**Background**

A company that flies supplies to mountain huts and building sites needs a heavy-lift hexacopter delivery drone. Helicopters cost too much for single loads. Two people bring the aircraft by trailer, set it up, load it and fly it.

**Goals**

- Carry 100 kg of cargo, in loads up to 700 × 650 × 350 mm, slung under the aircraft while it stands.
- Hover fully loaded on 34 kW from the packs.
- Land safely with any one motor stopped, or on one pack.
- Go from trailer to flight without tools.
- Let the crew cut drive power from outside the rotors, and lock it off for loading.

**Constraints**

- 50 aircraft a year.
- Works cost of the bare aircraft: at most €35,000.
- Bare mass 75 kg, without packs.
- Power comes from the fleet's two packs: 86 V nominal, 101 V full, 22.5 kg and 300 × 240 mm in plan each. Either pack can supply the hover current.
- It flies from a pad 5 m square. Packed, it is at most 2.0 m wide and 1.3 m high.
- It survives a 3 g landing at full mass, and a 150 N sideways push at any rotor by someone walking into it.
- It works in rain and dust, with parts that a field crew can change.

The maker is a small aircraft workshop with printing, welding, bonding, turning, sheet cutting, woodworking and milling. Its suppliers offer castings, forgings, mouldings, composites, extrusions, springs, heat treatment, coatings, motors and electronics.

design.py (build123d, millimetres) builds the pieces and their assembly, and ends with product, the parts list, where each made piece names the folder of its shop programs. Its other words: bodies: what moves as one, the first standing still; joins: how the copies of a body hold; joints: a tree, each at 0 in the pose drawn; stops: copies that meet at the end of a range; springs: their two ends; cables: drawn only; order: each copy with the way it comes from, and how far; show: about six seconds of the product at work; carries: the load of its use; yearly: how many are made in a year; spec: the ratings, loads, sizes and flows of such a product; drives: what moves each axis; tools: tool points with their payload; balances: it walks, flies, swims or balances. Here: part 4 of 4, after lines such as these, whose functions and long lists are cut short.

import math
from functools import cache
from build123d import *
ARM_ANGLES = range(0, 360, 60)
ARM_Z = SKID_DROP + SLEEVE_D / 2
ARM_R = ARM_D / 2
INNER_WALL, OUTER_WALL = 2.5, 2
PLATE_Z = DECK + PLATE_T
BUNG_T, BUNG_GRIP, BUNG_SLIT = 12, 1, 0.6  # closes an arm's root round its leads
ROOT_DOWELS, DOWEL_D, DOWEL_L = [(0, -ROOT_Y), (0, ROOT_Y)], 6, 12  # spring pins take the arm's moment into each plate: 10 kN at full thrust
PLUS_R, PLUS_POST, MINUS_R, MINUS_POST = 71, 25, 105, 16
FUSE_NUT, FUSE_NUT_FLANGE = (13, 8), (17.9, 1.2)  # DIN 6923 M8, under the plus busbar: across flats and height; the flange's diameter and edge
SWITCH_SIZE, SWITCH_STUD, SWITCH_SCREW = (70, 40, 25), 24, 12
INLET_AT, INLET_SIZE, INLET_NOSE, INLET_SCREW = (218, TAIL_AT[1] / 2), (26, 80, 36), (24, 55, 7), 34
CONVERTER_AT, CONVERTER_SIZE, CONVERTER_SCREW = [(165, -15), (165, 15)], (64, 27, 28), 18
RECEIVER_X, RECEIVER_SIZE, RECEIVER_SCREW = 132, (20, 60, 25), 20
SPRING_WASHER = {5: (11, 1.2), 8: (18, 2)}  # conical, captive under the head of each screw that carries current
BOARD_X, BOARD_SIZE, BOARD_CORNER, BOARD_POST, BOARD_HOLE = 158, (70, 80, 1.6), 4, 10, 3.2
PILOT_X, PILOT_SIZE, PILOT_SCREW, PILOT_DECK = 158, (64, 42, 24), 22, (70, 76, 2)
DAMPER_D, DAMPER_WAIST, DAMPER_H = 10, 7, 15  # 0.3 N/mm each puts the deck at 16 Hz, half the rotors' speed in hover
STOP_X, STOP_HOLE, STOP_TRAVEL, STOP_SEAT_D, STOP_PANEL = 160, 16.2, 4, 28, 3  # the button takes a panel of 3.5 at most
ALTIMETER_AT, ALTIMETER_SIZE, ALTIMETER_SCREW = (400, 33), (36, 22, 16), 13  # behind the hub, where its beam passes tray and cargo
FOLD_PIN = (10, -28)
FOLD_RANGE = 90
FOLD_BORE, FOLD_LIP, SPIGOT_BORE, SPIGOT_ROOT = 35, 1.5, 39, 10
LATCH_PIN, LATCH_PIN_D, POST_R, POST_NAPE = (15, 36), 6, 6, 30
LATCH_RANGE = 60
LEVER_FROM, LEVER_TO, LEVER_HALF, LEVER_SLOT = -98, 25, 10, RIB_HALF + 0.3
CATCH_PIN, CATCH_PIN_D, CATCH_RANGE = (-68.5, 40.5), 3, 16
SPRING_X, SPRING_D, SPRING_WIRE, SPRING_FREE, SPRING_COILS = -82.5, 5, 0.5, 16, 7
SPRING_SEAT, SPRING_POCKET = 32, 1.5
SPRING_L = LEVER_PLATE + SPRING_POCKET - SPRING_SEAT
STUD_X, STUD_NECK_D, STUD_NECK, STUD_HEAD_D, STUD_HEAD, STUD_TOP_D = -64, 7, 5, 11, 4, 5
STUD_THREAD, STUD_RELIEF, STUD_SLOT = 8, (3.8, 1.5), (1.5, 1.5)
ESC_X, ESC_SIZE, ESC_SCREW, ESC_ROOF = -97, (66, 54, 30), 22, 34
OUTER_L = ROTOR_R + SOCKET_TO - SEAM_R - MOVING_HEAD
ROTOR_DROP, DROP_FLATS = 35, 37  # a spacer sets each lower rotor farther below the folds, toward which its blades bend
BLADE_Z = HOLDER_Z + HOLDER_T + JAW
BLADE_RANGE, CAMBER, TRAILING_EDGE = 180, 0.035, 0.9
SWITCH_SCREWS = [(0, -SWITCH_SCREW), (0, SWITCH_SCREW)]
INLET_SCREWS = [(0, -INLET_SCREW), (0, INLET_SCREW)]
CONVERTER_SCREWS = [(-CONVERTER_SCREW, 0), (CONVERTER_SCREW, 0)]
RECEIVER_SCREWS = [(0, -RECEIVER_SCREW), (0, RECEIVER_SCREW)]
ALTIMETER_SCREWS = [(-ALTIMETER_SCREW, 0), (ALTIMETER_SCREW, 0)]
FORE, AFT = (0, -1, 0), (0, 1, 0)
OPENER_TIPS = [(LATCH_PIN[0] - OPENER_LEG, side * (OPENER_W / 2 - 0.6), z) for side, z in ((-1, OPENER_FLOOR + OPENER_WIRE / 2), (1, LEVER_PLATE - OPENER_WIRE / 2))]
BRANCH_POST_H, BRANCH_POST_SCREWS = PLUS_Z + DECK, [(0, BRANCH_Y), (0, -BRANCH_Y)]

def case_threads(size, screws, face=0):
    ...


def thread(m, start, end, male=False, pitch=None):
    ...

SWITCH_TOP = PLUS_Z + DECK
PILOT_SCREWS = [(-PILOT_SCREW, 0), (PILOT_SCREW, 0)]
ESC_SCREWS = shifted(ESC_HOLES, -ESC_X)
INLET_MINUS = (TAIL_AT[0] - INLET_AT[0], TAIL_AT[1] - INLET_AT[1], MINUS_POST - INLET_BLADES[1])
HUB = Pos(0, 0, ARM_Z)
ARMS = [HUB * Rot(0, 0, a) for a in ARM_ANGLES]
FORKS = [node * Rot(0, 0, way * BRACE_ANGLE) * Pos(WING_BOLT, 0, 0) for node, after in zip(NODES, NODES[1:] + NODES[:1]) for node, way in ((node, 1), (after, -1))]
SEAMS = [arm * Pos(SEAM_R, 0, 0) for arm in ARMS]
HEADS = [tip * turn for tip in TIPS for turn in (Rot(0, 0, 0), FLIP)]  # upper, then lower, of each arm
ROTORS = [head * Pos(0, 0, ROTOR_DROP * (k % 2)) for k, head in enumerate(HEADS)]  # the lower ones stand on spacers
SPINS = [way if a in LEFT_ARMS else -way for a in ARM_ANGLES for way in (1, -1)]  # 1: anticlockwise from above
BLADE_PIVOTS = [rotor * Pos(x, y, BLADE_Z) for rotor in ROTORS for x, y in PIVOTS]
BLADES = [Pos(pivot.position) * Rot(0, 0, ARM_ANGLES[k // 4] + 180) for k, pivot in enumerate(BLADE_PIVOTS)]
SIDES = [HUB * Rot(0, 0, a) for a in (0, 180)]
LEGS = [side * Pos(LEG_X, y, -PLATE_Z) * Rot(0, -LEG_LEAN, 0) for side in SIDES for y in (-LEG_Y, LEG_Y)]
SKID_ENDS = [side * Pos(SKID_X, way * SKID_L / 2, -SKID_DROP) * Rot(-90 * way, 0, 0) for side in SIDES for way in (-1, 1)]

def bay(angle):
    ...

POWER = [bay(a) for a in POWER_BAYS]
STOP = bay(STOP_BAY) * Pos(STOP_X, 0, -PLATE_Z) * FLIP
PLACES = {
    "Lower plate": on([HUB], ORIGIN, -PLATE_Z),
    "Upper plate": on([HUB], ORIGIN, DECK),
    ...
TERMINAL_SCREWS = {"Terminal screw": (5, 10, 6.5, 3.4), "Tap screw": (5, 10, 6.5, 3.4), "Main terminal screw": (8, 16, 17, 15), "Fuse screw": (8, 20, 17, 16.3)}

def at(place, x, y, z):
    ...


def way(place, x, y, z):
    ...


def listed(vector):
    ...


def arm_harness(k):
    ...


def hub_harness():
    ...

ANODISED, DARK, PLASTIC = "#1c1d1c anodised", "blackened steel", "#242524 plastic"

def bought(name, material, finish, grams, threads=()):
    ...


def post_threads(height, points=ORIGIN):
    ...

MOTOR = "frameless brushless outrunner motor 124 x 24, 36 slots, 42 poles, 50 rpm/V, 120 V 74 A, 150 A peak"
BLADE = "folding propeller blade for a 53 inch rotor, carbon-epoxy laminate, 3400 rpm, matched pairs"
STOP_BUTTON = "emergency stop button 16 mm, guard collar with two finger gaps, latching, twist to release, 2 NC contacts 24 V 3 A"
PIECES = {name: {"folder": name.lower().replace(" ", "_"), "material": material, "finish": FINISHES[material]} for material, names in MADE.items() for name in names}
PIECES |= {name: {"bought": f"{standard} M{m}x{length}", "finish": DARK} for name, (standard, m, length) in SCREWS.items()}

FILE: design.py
PIECES |= {name: bought(f"cap screw M{m} x {length}, 8.8, zinc plated, with captive conical spring washer DIN 6908, {SPRING_WASHER[m][0]} x {SPRING_WASHER[m][1]}, flat at {force} kN",
                        "steel", "zinc steel", grams, [thread(m, (0, 0, 0), (0, 0, SPRING_WASHER[m][1] - length), True)]) for name, (m, length, force, grams) in TERMINAL_SCREWS.items()}
PIECES |= {
    "Leg nut": {"bought": "ISO7040 M6", "finish": DARK},
    "Lever pin": {"bought": f"ISO2338 {LATCH_PIN_D}x{2 * LEVER_HALF}", "finish": DARK},
    "Root dowel": bought(f"slotted spring pin ISO 8752, {DOWEL_D} x {DOWEL_L}, heavy, 13 kN in single shear, zinc flake", "spring steel", DARK, 1.6),
    "Axle nut": {"bought": "ISO10511 M4", "finish": DARK},
    "Catch pin": {"bought": f"ISO2338 {CATCH_PIN_D}x{2 * LEVER_HALF}", "finish": DARK},
    "Bearing outer ring": {"bought": "BEARING 6003 2RS C3"},
    "Bearing inner ring": {"bought": "BEARING 6003 2RS C3"},
    "Keeper pin": bought("hardened dowel DIN 6325, 6 m6 x 10, 60 HRC, blackened", "bearing steel 100Cr6, hardened", DARK, 2.2),
    "Latch label": bought("adhesive warning label 50 x 18, laminated: Two people. Hold motor mount, then open. Lower by hand", "polyester", "#e0b020 plastic", 0.4),
    "Anticlockwise blade": bought(f"{BLADE}, anticlockwise", "carbon fibre", PLASTIC, 225),
    "Clockwise blade": bought(f"{BLADE}, clockwise", "carbon fibre", PLASTIC, 225),
    "Lever spring": bought("torsion spring, wire 0.9, bore 6.8, 3.5 coils, 83 N mm at 65 degrees, stainless", "stainless spring steel", "stainless steel", 0.6) | {"flexible": True},
    "Blade screw": bought("shoulder screw 10 x 25, M8, ISO 7379, 12.9", "steel", DARK, 30, [thread(8, (0, 0, -2.8), (0, 0, -13), True)]),
    "Blade bush": bought("wrapped composite bush 10 x 12 x 10, PTFE lined", "bronze", "bronze", 2.6),
    "Fold bush": bought("flanged composite bush 10 x 12 x 7, flange 18, PTFE lined", "bronze", "bronze", 2.9),
    "Friction washer": bought("steel-backed PTFE-faced washer 10.2 x 32 x 1", "steel", DARK, 5),
    "Disc spring": bought("disc spring DIN 2093 B, 20 x 10.2 x 0.8, 748 N, stainless", "stainless spring steel", "stainless steel", 1.5) | {"flexible": True},
    "Pin circlip": bought("shaft circlip DIN 471 10 x 1, groove 9.6 x 1.1", "spring steel", DARK, 0.34) | {"flexible": True},
    "Shaft circlip": bought("shaft circlip DIN 471 17 x 1, groove 16.2 x 1.1", "spring steel", DARK, 0.83) | {"flexible": True},
    "Shaft shim": bought("shim washer 17 x 22 x 1", "steel", "steel", 1.2),  # picked from 0.8 to 1.2 to take up the end play
    "Cargo eye": bought("eye bolt DIN 580 M8, 140 kg, stainless A2", "stainless steel", DARK, 47, [thread(8, (0, 0, 0), (0, 0, -13), True)]),
    "Skid plug": bought("rubber tube plug for 28 x 4", "rubber EPDM", "black rubber", 9),
    "Grommet": bought("cable grommet 8 x 12, panel 4", "rubber EPDM", "black rubber", 0.8),
    "Altimeter grommet": bought("cable grommet 8 x 12, panel 4", "rubber EPDM", "black rubber", 0.8),
    "Bracket spacer": bought("spacer 4.5 x 10 x 2.5", "aluminium", ANODISED, 0.4),
    "Anchor tie": bought("cable tie 4.8 x 120, 220 N", "PA6", "black plastic", 0.8) | {"flexible": True},
    "Drain plug": bought("blanking plug for a 4 mm hole", "rubber EPDM", "black rubber", 0.15),
    "Breather": bought("snap-in membrane vent for an 8 mm hole, wall 3, IP67", "TPE", "#4a4b49 plastic", 0.5),
    "Phase plug": bought("overmoulded motor plug, three 6 mm pins, 150 A 150 V, IP67", "TPE", "black rubber", 14),
    "Stator": bought(MOTOR, "electrical steel and copper", "#2a2420 paint", 950),
    "Magnet ring": bought(MOTOR, "steel and neodymium", DARK, 375),
    "Speed controller": bought("potted field-oriented motor controller 120 V 80 A, 150 A peak, 150 V transistors, IP67, isolated PWM input, potted-in supply and signal leads, "
                               "sealed sockets for the phases and a 12 V lamp", "aluminium", ANODISED, 220, case_threads(ESC_SIZE, ESC_SCREWS, 1)),
    "Navigation lamp": bought("LED navigation lamp 12 V 2 W, sealed, with lead and sealed plug", "PC", "#161616 plastic", 30),
    "Tall insulator": bought("standoff insulator 14 x 25, M5, 600 V", "polyester", "red plastic", 9, post_threads(PLUS_POST)),
    "Short insulator": bought("standoff insulator 14 x 16, M5, 600 V", "polyester", "red plastic", 7, post_threads(MINUS_POST)),
    "Fuse post": bought("two-pole standoff insulator 14 x 30 x 31, M5, 600 V", "polyester", "red plastic", 22, post_threads(BRANCH_POST_H, BRANCH_POST_SCREWS)),
    "Cable lug": bought("crimp cable lug 10 mm2, M5, tinned", "copper", "tin", 4),
    "Branch fuse": bought("bolt-on fuse 100 A 150 V DC, M5", "ceramic and copper", "white plastic", 14),
    "Ring terminal": bought("bare crimp eyelet DIN 46234, 5 - 2.5, tinned", "copper", "tin", 0.8),
    "Tap fuse": bought("fuse holder on an M5 eyelet, with fuse 3 A 250 V DC, 20 kA", "PA6 and copper", "black plastic", 6),
    "Fuse": bought("bolt-on fuse 600 A 150 V DC, M8", "ceramic and copper", "white plastic", 85),
    "Fuse nut": bought("serrated flange nut M8, class 8, zinc plated, DIN 6923", "steel", "zinc steel", 7.9, [thread(8, (0, 0, 0), (0, 0, FUSE_NUT[1]))]),
    "Battery switch": bought("solid-state battery switch 120 V 600 A, 1500 A peak, with shunt and voltage sensing on both sides, isolated CAN, precharge ramp, 0.2 V paralleling lock, "
                             "enable loop, and a fused minus lead for its 12 V standby supply", "aluminium", ANODISED, 200,
                             case_threads(SWITCH_SIZE, SWITCH_SCREWS) + [thread(8, (x, 0, SWITCH_TOP), (x, 0, SWITCH_TOP - 12)) for x in (-SWITCH_STUD, SWITCH_STUD)]),
    "Battery socket": bought("touch-proof keyed battery socket with latch, 2 poles 600 A 150 V and 4 data contacts, copper terminal blades", "PA6 and copper", "black plastic", 200,
                             case_threads(INLET_SIZE, INLET_SCREWS) + [thread(8, (*INLET_MINUS[:2], MINUS_POST), INLET_MINUS)]),
    "Converter": bought("isolated DC-DC converter 60-120 V to 12 V 5 A, with input fuse", "aluminium", ANODISED, 85, case_threads(CONVERTER_SIZE, CONVERTER_SCREWS)),
    "Stop receiver": bought("remote stop and arming receiver 868 MHz, 12 V 1 W, two latching relay contacts 24 V 3 A", "ABS", "black plastic", 40, case_threads(RECEIVER_SIZE, RECEIVER_SCREWS)),
    "Aerial": bought("multiband whip aerial 868 MHz, 2.4 and 5.8 GHz, M6 stud", "TPU and brass", "black plastic", 12, [thread(6, (0, 0, 0), (0, 0, -9), True)]),
    "Altimeter": bought("laser altimeter 5 V 1 W, 100 m", "PC", "black plastic", 20, case_threads(ALTIMETER_SIZE, ALTIMETER_SCREWS, 1)),
    "Autopilot": bought("autopilot 5 W, two supply inputs 5 to 15 V, three inertial units, two barometers, two-antenna satellite heading, 14 PWM outputs, two CAN ports",
                        "aluminium", ANODISED, 95, case_threads(PILOT_SIZE, PILOT_SCREWS)),
    "Deck damper": bought("silicone gel mount 10 x 15, 0.3 N/mm, M4 stud and M4 hole", "silicone", "black rubber", 3, [thread(4, (0, 0, 0), (0, 0, -6), True), thread(4, (0, 0, DAMPER_H), (0, 0, DAMPER_H - 5))]),
    "Board standoff": bought("hexagon standoff M3 x 10, male and female", "brass", "brass", 2.1, [thread(3, (0, 0, 0), (0, 0, -6), True), thread(3, (0, 0, BOARD_POST), (0, 0, BOARD_POST - 6))]),
    "Stop button body": bought(STOP_BUTTON, "PA6", "black plastic", 14, [thread(16, (0, 0, 0), (0, 0, -11), True, 1)]),
    "Stop button head": bought(STOP_BUTTON, "PA6", "red plastic", 7),
    "Stop button nut": bought("panel nut M16 x 1", "brass", "brass", 4, [thread(16, (0, 0, 0), (0, 0, 4), pitch=1)]),
    "Satellite antenna": bought("active satellite patch antenna 3.3 V, adhesive pad", "ABS", "black plastic", 45),
    "Radio": bought("control and telemetry radio 2.4 and 5.8 GHz, 12 V 8 W, two aerial sockets, adhesive pad", "ABS", "black plastic", 60),
}
PIECES["Catch stud"]["threads"] = [thread(5, (0, 0, -STUD_RELIEF[1]), (0, 0, -STUD_THREAD), True)]

PIECES["Fixed hinge half"]["threads"] = [thread(5, (STUD_X, 0, ARM_R - INNER_WALL), (STUD_X, 0, SPIGOT_BORE / 2))]
PIECES["Safety catch"]["finish"] = PIECES["Catch stud"]["finish"] = PIECES["Roller axle"]["finish"] = DARK
PIECES["Tray"]["finish"] = "#4a4b49 anodised"
PIECES["Lid ring"]["finish"] = "#333433 anodised"


def copies(*names, k=0, of=1):
    """The k-th of so many equal shares of the copies of each piece."""
    return [f"{name}-{n + 1}" for name in names for share in [len(PLACES[name]) // of] for n in range(k * share, (k + 1) * share)]


def one(name, k=0):
    return f"{name}-{k + 1}"


def blade(k):
    spin = SPINS[k // 2]
    return one("Anticlockwise blade" if spin > 0 else "Clockwise blade", 2 * SPINS[:k // 2].count(spin) + k % 2)


def joined(a, b, how):
    """Joins each copy of the more numerous piece to its copy of the other."""
    count = max(len(PLACES[a]), len(PLACES[b]))
    return [[one(a, k * len(PLACES[a]) // count), one(b, k * len(PLACES[b]) // count), how] for k in range(count)]


EACH_ARM, EACH_HEAD, EACH_BLADE, EACH_LEG = (range(len(places)) for places in (ARMS, HEADS, BLADES, LEGS))
BODIES = {"frame": [one("Lower plate")], "stop button": [one("Stop button head")]}
for k in EACH_ARM:
    BODIES[f"arm {k + 1}"] = copies("Moving hinge half", "Fold bush", "Moving half screw", "Lever spring", "Outer tube", "Mount shell", "Mount screw", "Locating screw", "Navigation lamp",
                                    "Mount gasket", "Drain plug", "Harness anchor", "Anchor tie",
                                    "Phase plug", "Breather", "Speed controller", "Controller screw", "Motor base", "Motor screw", "Stator", "Bearing outer ring", k=k, of=6)
    BODIES[f"latch {k + 1}"] = copies("Latch lever", "Lever pin", "Latch label", "Latch roller", "Roller axle", "Axle nut", "Catch pin", "Catch spring", k=k, of=6)
    BODIES[f"catch {k + 1}"] = [one("Safety catch", k)]
for k in EACH_HEAD:
    BODIES[f"rotor {k + 1}"] = copies("Motor shaft", "Bearing inner ring", "Bearing spacer", "Shaft shim", "Shaft circlip", "Motor bell", "Magnet ring", "Blade holder", "Holder plate",
                                      "Blade screw", "Disc spring", "Friction washer", k=k, of=12)
    BODIES[f"rotor {k + 1}"] += copies("Rotor spacer", "Lower holder screw", k=k // 2, of=6) if k % 2 else copies("Holder screw", k=k // 2, of=6)
for k in EACH_BLADE:
    BODIES[f"blade {k + 1}"] = [blade(k), one("Blade bush", k)]

LEG_CROSS = (0, 1, 1, 0)  # the cross tube that each leg carries
JOINS = [join for a, b, how in (
    ("Root clamp", "Inner tube", "glue"), ("Brace collar", "Inner tube", "clamp"), ("Brace end", "Brace tube", "glue"), ("Fixed hinge half", "Inner tube", "glue"),
    ("Moving hinge half", "Outer tube", "glue"), ("Fold bush", "Moving hinge half", "press"), ("Pin circlip", "Hinge pin", "snap"),
    ("Lever pin", "Latch lever", "press"), ("Latch label", "Latch lever", "glue"), ("Catch pin", "Latch lever", "press"), ("Keeper pin", "Fixed hinge half", "press"), ("Lid gasket", "Well", "glue"), ("Stator", "Motor base", "glue"),
    ("Bearing outer ring", "Motor base", "glue"), ("Bearing inner ring", "Motor shaft", "press"), ("Motor shaft", "Motor bell", "press"), ("Magnet ring", "Motor bell", "glue"),
    ("Shaft circlip", "Motor shaft", "snap"), ("Leg socket", "Leg", "clamp"), ("Skid tee", "Leg", "clamp"), ("Tray clamp", "Leg", "clamp"),
    ("Arm seal", "Inner tube", "press"), ("Harness bung", "Inner tube", "press"), ("Phase plug", "Mount shell", "press"),
    ("Fold buffer", "Fixed hinge half", "press"), ("Anchor tie", "Harness anchor", "tie"), ("Altimeter grommet", "Lower plate", "snap"),
    ("Foot sleeve", "Skid", "press"), ("Skid plug", "Skid", "press"), ("Breather", "Mount shell", "snap"),
    ("Grommet", "Upper plate", "snap"), ("Satellite antenna", "Upper plate", "glue"), ("Radio", "Upper plate", "glue"),
) for join in joined(a, b, how)]
# The two mount shells also clamp the outer tube between them; only their screws are named
JOINS += [[pin, one("Root clamp", k), "press"] for side in (0, 1) for k in EACH_ARM for pin in copies("Root dowel", k=6 * side + k, of=12)]
JOINS += [[plug, one("Mount shell", 2 * k), "press"] for k in EACH_ARM for plug in copies("Drain plug", k=k, of=6)]
JOINS += [[one("Blade bush", k), blade(k), "glue"] for k in EACH_BLADE]
JOINS += [[one("Tray clamp", k), one("Cross tube", LEG_CROSS[k]), "clamp"] for k in EACH_LEG]
JOINS += [[saddle, cross, "glue"] for saddle in copies("Tray saddle") for cross in copies("Cross tube")]


def hinge(name, on_body, moves, place, point, axis, **words):
    return {"name": name, "type": "hinge", "on": on_body, "moves": moves, "at": listed(at(place, *point)), "axis": listed(way(place, *axis)), **words}


def stop(joint, value, a, b):
    return {"joint": joint, "at": value, "between": [a, b]}


JOINTS = [{"name": "stop button", "type": "slide", "on": "frame", "moves": "stop button", "at": listed(STOP.position), "axis": [0, 0, 1], "range": [0, STOP_TRAVEL],
           "holds_by": [one("Stop button body"), one("Stop button head")]}]
STOPS, SPRINGS = [stop("stop button", STOP_TRAVEL, one("Stop button head"), one("Stop button body"))], []
for k, seam in enumerate(SEAMS):
    arm, fold, latch, catch = (f"{name} {k + 1}" for name in ("arm", "fold", "latch", "catch"))
    fixed, moving, lever, roller, hook = (one(name, k) for name in ("Fixed hinge half", "Moving hinge half", "Latch lever", "Latch roller", "Safety catch"))
    JOINTS += [hinge(fold, "frame", arm, seam, (FOLD_PIN[0], 0, FOLD_PIN[1]), AFT, range=[0, FOLD_RANGE], after={catch: CATCH_RANGE, latch: LATCH_RANGE}, holds_by=[roller, one("Keeper pin", k)]),
               hinge(latch, arm, latch, seam, (LATCH_PIN[0], 0, LATCH_PIN[1]), AFT, range=[0, LATCH_RANGE], after={catch: CATCH_RANGE}, holds_by=[hook, one("Catch stud", k)]),
               hinge(catch, latch, catch, seam, (CATCH_PIN[0], 0, CATCH_PIN[1]), AFT, range=[0, CATCH_RANGE])]
    STOPS += [stop(fold, 0, moving, fixed), stop(fold, FOLD_RANGE, moving, one("Fold buffer", k)), stop(latch, 0, roller, fixed), stop(latch, LATCH_RANGE, lever, moving),
              stop(catch, 0, hook, lever), stop(catch, CATCH_RANGE, hook, lever)]
    SPRINGS += [{"copy": one("Catch spring", k), "from": [catch, listed(at(seam, SPRING_X, 0, SPRING_SEAT))], "to": [latch, listed(at(seam, SPRING_X, 0, SPRING_SEAT + SPRING_L))]},
                {"copy": one("Lever spring", k), "from": [arm, listed(at(seam, *OPENER_TIPS[0]))], "to": [latch, listed(at(seam, *OPENER_TIPS[1]))]}]
for k, head in enumerate(ROTORS):
    JOINTS += [hinge(f"rotor {k + 1}", f"arm {k // 2 + 1}", f"rotor {k + 1}", Pos(head.position), (0, 0, BLADE_Z * (-1) ** k), (0, 0, SPINS[k]))]
for k, pivot in enumerate(BLADE_PIVOTS):  # 0: stowed along the arm, 90: in flight
    JOINTS += [hinge(f"blade {k + 1}", f"rotor {k // 2 + 1}", f"blade {k + 1}", pivot, (0, 0, 0), (0, 0, -(-1) ** k), range=[0, BLADE_RANGE], holds_by=[one("Friction washer", 2 * k + 1), blade(k)])]
    STOPS += [stop(f"blade {k + 1}", value, blade(k), one("Blade holder", k // 2)) for value in (0, BLADE_RANGE)]


# Order of assembly
def put(names, travel, heading=(0, 0, 1), place=HUB):
    """The copies come from that heading, taken in the frame of the place."""
    return {"put": [names] if isinstance(names, str) else names, "from": listed(way(place, *heading)), "travel": travel}


def group(name, first, *steps):
    return {"group": name, "steps": [{"put": [first]}, *steps]}


ABOVE, BELOW, OUTBOARD, INBOARD = (0, 0, 1), (0, 0, -1), (1, 0, 0), (-1, 0, 0)


def head_groups(k):
    """A motor on its mount shell, and a blade holder with its two blades."""
    head, blades = HEADS[k], (2 * k, 2 * k + 1)

    def part(name, travel, heading):
        return put(copies(name, k=k, of=12), travel, heading, head)

    def bearing(n, heading):
        return put([one("Bearing outer ring", n), one("Bearing inner ring", n)], 20, heading, head)

    return [
        group(f"bell {k + 1}", one("Motor bell", k), part("Motor shaft", 80, ABOVE), part("Magnet ring", 60, BELOW)),
        group(f"motor {k + 1}", one("Motor base", k),
              bearing(2 * k, BELOW), part("Bearing spacer", 50, ABOVE), bearing(2 * k + 1, ABOVE),
              part("Stator", 30, ABOVE), put(f"@bell {k + 1}", 65, ABOVE, head), part("Shaft shim", 10, BELOW), part("Shaft circlip", 10, BELOW)),
        group(f"shell {k + 1}", one("Mount shell", k), part("Speed controller", 40, BELOW), part("Controller screw", 20, ABOVE),
              put(one("Breather", 2 * k), 10, AFT, head), put(one("Breather", 2 * k + 1), 10, FORE, head), *([] if k % 2 else [put(copies("Drain plug", k=k // 2, of=6), 10)]),
              part("Phase plug", 25, ABOVE), put(f"@motor {k + 1}", 80, ABOVE, head), part("Motor screw", 35, BELOW)),
        *[group(f"bushed blade {n + 1}", blade(n), put(one("Blade bush", n), 20)) for n in blades],
        group(f"propeller {k + 1}", one("Blade holder", k), part("Disc spring", 20, ABOVE), put([one("Friction washer", 2 * n) for n in blades], 20, ABOVE, head),
              *[put(f"@bushed blade {n + 1}", 35, ABOVE, head) for n in blades],
              put([one("Friction washer", 2 * n + 1) for n in blades], 20, ABOVE, head), part("Holder plate", 20, ABOVE), part("Blade screw", 45, ABOVE))]


def arm_groups(k):
    """The two lengths of an arm, its latch, and the brace to the next arm."""
    arm, fork = ARMS[k], FORKS[2 * k]

    def part(name, travel, heading, place=arm, share=k, of=6):
        return put(copies(name, k=share, of=of), travel, heading, place)

    return [
        group(f"inner arm {k + 1}", one("Inner tube", k), part("Fixed hinge half", 100, OUTBOARD), part("Keeper pin", 15, AFT), part("Fold buffer", 35, OUTBOARD),
              part("Fixed half screw", 15, BELOW), part("Catch stud", 15, ABOVE),
              part("Brace collar", 400, INBOARD), part("Collar locating screw", 15, BELOW), part("Collar screw", 35, ABOVE), part("Arm seal", 110, INBOARD),
              part("Root clamp", 90, INBOARD), part("Root locating screw", 15, BELOW)),
        # The head is closed loosely on the bench, with its six leads hanging out; they are sleeved, and the anchor is tied on them.
        {"group": f"head {k + 1}", "steps": [{"put": [f"@shell {2 * k + 2}"]}, part("Mount gasket", 20, ABOVE), part("Navigation lamp", 50, ABOVE), put(f"@shell {2 * k + 1}", 40, ABOVE)]},
        group(f"anchor {k + 1}", one("Harness anchor", k), {"put": copies("Anchor tie", k=k, of=6), "in_place": "tied"}),
        # The leads go first through the empty tube and the moving half; the anchor follows to its seat, its notch over the screw's hole, and the head slides on along the tube.
        group(f"outer arm {k + 1}", one("Moving hinge half", k), part("Fold bush", 25, AFT, share=2 * k, of=12), part("Fold bush", 25, FORE, share=2 * k + 1, of=12), part("Outer tube", 80, OUTBOARD),
              put(f"@anchor {k + 1}", OUTER_L + 10, OUTBOARD, arm), part("Moving half screw", 20, BELOW), put(f"@head {k + 1}", 75, OUTBOARD, arm),
              *[part(name, 65, ABOVE, HEADS[n], n, 12) for n in (2 * k, 2 * k + 1) for name in ("Mount screw", "Locating screw")]),
        group(f"lever {k + 1}", one("Latch lever", k), part("Latch roller", 20, BELOW), part("Roller axle", 30, AFT), part("Axle nut", 10, FORE),
              part("Catch spring", 20, BELOW), part("Safety catch", 25, BELOW), part("Catch pin", 25, AFT), part("Latch label", 10, ABOVE)),
        group(f"brace {k + 1}", one("Brace tube", k), put(one("Brace end", 2 * k), 45, INBOARD, fork), put(one("Brace end", 2 * k + 1), 45, OUTBOARD, fork))]


def leg_steps(k):
    leg = LEGS[k]
    return [put(one("Leg", k), 560, BELOW, leg), put(one("Leg bolt", k), 60, AFT, leg), put(one("Leg nut", k), 15, FORE, leg)]


def skid_steps(k):
    """A skid with its two tees and its feet; it goes on to both legs at once."""
    legs, ends = (2 * k, 2 * k + 1), SKID_ENDS[2 * k:2 * k + 2]
    return [group(f"skid {k + 1}", one("Skid", k), *[step for n, end in zip(legs, ends) for step in (
                put(one("Skid tee", n), 400, ABOVE, end), put(one("Tee screw", n), 65, ABOVE, LEGS[n]), put(one("Skid plug", n), 20, ABOVE, end), put(one("Foot sleeve", n), 210, ABOVE, end))]),
            put(f"@skid {k + 1}", 55, BELOW, LEGS[2 * k]),
            *[step for n in legs for step in (put(one("Leg bolt", 4 + n), 60, AFT, LEGS[n]), put(one("Leg nut", 4 + n), 15, FORE, LEGS[n]))]]


def some(name, *numbers):
    return [one(name, n) for n in numbers]


HUB_STEPS = [
    {"put": [one("Side shell")]}, put(one("Lower plate"), 90), put(copies("Pillar"), 90), put(copies("Pillar screw", k=0, of=2), 25, BELOW),
    put(copies("Battery switch", "Converter", "Stop receiver"), 90), put(copies("Battery socket"), 90), put(copies("Aerial"), 20, BELOW), put(copies("Unit screw"), 20, BELOW),
    group("altimeter", one("Altimeter bracket"), put(one("Altimeter"), 20, BELOW), put(copies("Bracket screw", k=0, of=2), 20), put(copies("Bracket spacer"), 10)),
    put("@altimeter", 20, BELOW), put(copies("Bracket screw", k=1, of=2), 90), put(one("Altimeter grommet"), 90),
    put(copies("Tall insulator", "Short insulator", "Fuse post"), 90), put(copies("Insulator screw"), 20, BELOW), put(copies("Plus busbar", "Minus busbar"), 70),
    put(copies("Busbar screw"), 70), put(copies("Ring terminal", "Tap fuse"), 70), put(copies("Tap screw"), 70),
    put(copies("Fuse", "Branch fuse"), 70), put(copies("Main terminal screw", "Fuse screw") + copies("Terminal screw", k=0, of=3), 70),
    # Each fuse nut goes down the middle of the plus busbar's ring, under the bar, and up on to its screw.
    *[{"put": [one("Fuse nut", k)], "path": [[0, 0, -12], listed(way(place, -PLUS_R, 0, 0)), [0, 0, 90]]} for k, place in enumerate(POWER)],
    put(copies("Board standoff", "Deck damper"), 90), put(one("Bus board"), 80), put(copies("Board screw"), 80),
    group("autopilot", one("Autopilot deck"), put(one("Autopilot"), 20), put(some("Deck screw", 0, 1), 15, BELOW)), put("@autopilot", 80), put(some("Deck screw", 2, 3, 4, 5), 80),
    put(copies("Stop button body", "Stop button head"), 45, BELOW), put(one("Stop button nut"), 90)]
GEAR_STEPS = [
    put(copies("Leg socket"), 20, BELOW), put(copies("Socket screw"), 90), *leg_steps(2), *leg_steps(3),
    group("tray", one("Tray saddle"), put(copies("Cross tube"), 750, INBOARD), put(one("Tray saddle", 1), 60, INBOARD), *[put(one("Tray clamp", k), 40, OUTBOARD, SIDES[k // 2]) for k in EACH_LEG],
          put(copies("Tray bearer"), 30), put(one("Tray"), 30), put(copies("Tray screw"), 45)),
    put("@tray", 560, BELOW, LEGS[2]), *leg_steps(0), *leg_steps(1),
    *[put(copies(name, k=k, of=4), 35, AFT, LEGS[k]) for k in EACH_LEG for name in ("Clamp locating screw", "Tray clamp screw")], *skid_steps(0), *skid_steps(1)]
ORDER = [
    *[step for k in EACH_HEAD for step in head_groups(k)], *[step for k in EACH_ARM for step in arm_groups(k)], *HUB_STEPS,
    *[put(f"@inner arm {k + 1}", 90) for k in EACH_ARM], put(copies("Lower plate screw", "Cargo eye"), 25, BELOW), put(copies("Root dowel", k=0, of=2), 20, BELOW),
    *[put(f"@brace {k + 1}", 90, OUTBOARD, bay(ARM_ANGLES[k] + 30)) for k in EACH_ARM], put(copies("Brace bolt"), 40), *GEAR_STEPS,
    # As each outer arm is offered up, its leads are fed through the open inner tube into the hub. There the bung is laid round them, turned three times for the slack, and pushed in.
    *[step for k, arm in enumerate(ARMS) for step in (
        put(f"@outer arm {k + 1}", 40, OUTBOARD, arm), put(one("Hinge pin", k), 50, AFT, arm), put(one("Pin circlip", k), 10, FORE, arm), put(one("Lever spring", k), 20),
        {"put": [f"@lever {k + 1}"], "path": [listed(way(arm, -2, 0, 0)), [0, 0, 30]]}, put(one("Lever pin", k), 25, AFT, arm),
        {"put": [one("Harness bung", k)], "path": [listed(way(arm, -BUNG_T - 2, 0, 0)), [0, 0, 80]]})],
    put(copies("Cable lug"), 70), put(copies("Terminal screw")[len(PLACES["Branch fuse"]):], 70),
    group("upper plate", one("Upper plate"), put(copies("Grommet", "Satellite antenna", "Radio"), 20)), put("@upper plate", 30),
    put(copies("Upper plate screw") + copies("Pillar screw", k=1, of=2), 25), put(copies("Root dowel", k=1, of=2), 20),
    put(one("Well"), 110), put(one("Lid gasket"), 15), put(one("Lid"), 40), put(one("Lid ring"), 15), put(copies("Ring screw"), 35),
    *[step for k, head in enumerate(HEADS) for step in (
        *([put(one("Rotor spacer", k // 2), 10, ABOVE, head)] if k % 2 else []), put(f"@propeller {k + 1}", 20, ABOVE, head),
        put(copies("Lower holder screw" if k % 2 else "Holder screw", k=k // 2, of=6), 50 + ROTOR_DROP, ABOVE, head))]]


def every(joint, count, value):
    return {f"{joint} {k + 1}": value for k in range(count)}


product = {
    "name": "Heavy-lift coaxial hexacopter",
    "yearly": 50,
    "pieces": PIECES,
    "bodies": BODIES,
    "joins": JOINS,
    "joints": JOINTS,
    "stops": STOPS,
    "springs": SPRINGS,
    # Direct drive: 0.19 N m/A gives 14 N m at 74 A and 24 N m at 126 A, up to 3100 rpm. The rotors lift 235 kg at 2070 rpm, with 12.3 N m above and 10.9 below,
    # and 460 kg at 2900 rpm. With one motor out and the opposite arm throttled to match, the others lift 245 kg within their rating.
    "drives": [{"joint": f"rotor {k + 1}", "by": [one("Stator", k), one("Magnet ring", k)], "rated": 14, "peak": 24, "speed": 18600} for k in EACH_HEAD],
    "tools": [{"on": one("Cargo eye"), "at": [0, 0, ARM_Z - PLATE_Z], "payload_kg": 100}],
    "balances": True,
    # The tray is for the two packs of 22.5 kg alone, strapped down crosswise and lengthwise, each with its own lead and plug; it is rated for the whole load all the same.
    # The 100 kg of cargo hang below it, between the skids, on four slings from the eyes: up to 800 x 760 x 400, which the altimeter's beam passes.
    "carries": [{"on": [one("Tray")], "newtons": 1420}, {"on": copies("Cargo eye"), "newtons": 980}],
    # 86 V rail (100.8 V full, on parts of 120 V or more), 400 A in hover, 1100 A at full thrust: two 24-cell packs, each through its own socket, switch and fuse of 600 A
    #   to the busbars (120 mm2). Either pack alone carries the hover. Each of the twelve controllers has its own 100 A fuse and 10 mm2 pair (35 A in hover, 96 A at full thrust),
    #   and three phase leads of 8 mm2 to its motor; no brake or encoder. Each lower controller feeds its arm's lamp.
    # Packs: each switch measures its pack's voltage and current, takes cell voltages and temperatures from the socket's data contacts, and reports on a CAN lead of its own
    #   to the autopilot, which warns and lands on low charge or a lost pack. A switch closes on a live rail only if its pack is within 0.2 V of it.
    # 12 V rail, 5 A: two converters, each on its own two taps of the busbars, with a 3 A fuse at the plus tap, and a fuse and diode on the bus board; either carries all.
    #   The radio takes 12 V and its serial line from the board, and has a coaxial lead to each of two aerials under the hub.
    # Autopilot: 5 V, 3 A from the board's step-down converter on one input, 12 V straight from the first converter on the other. Its PWM lines reach the board in two leads,
    #   one for the upper and one for the lower motors; from there each controller has its own plug and two-core lead (PWM, ground).
    #   It feeds the altimeter and the two satellite antennas, which give it its heading. All signal plugs latch; on the board, only plugs with the same pin-out have the same pin count.
    # 12 V standby, 1 W: each switch makes it between its socket's plus and its own lead to the minus busbar's tail, so it is there as soon as a pack is plugged in.
    # Stop: a four-core lead from each switch to the stop receiver carries that supply, its ground and the enable loop. The loop runs through one contact of the receiver and
    #   one of the button, and cuts the 86 V rail. The receiver has the third aerial, so the crew switches on and stops from outside the rotors; the button locks the aircraft off.
    "cables": hub_harness() + [run for k in EACH_ARM for run in arm_harness(k)],
    "order": ORDER,
    "show": [
        {"move": every("catch", 6, CATCH_RANGE), "seconds": 0.2},
        {"move": every("latch", 6, LATCH_RANGE), "seconds": 0.3},
        {"move": every("fold", 6, FOLD_RANGE), "seconds": 0.9},
        {"move": every("fold", 6, 0), "seconds": 0.9},
        {"move": every("latch", 6, 0), "seconds": 0.3},
        {"move": every("catch", 6, 0), "seconds": 0.2},
        {"move": every("blade", 24, BLADE_RANGE / 2), "seconds": 1},
        {"move": every("rotor", 12, 1440), "seconds": 2.5, "steady": True},
    ],
    "spec": {"grams": 75000, "volts": 86, "watts": 34000},
}
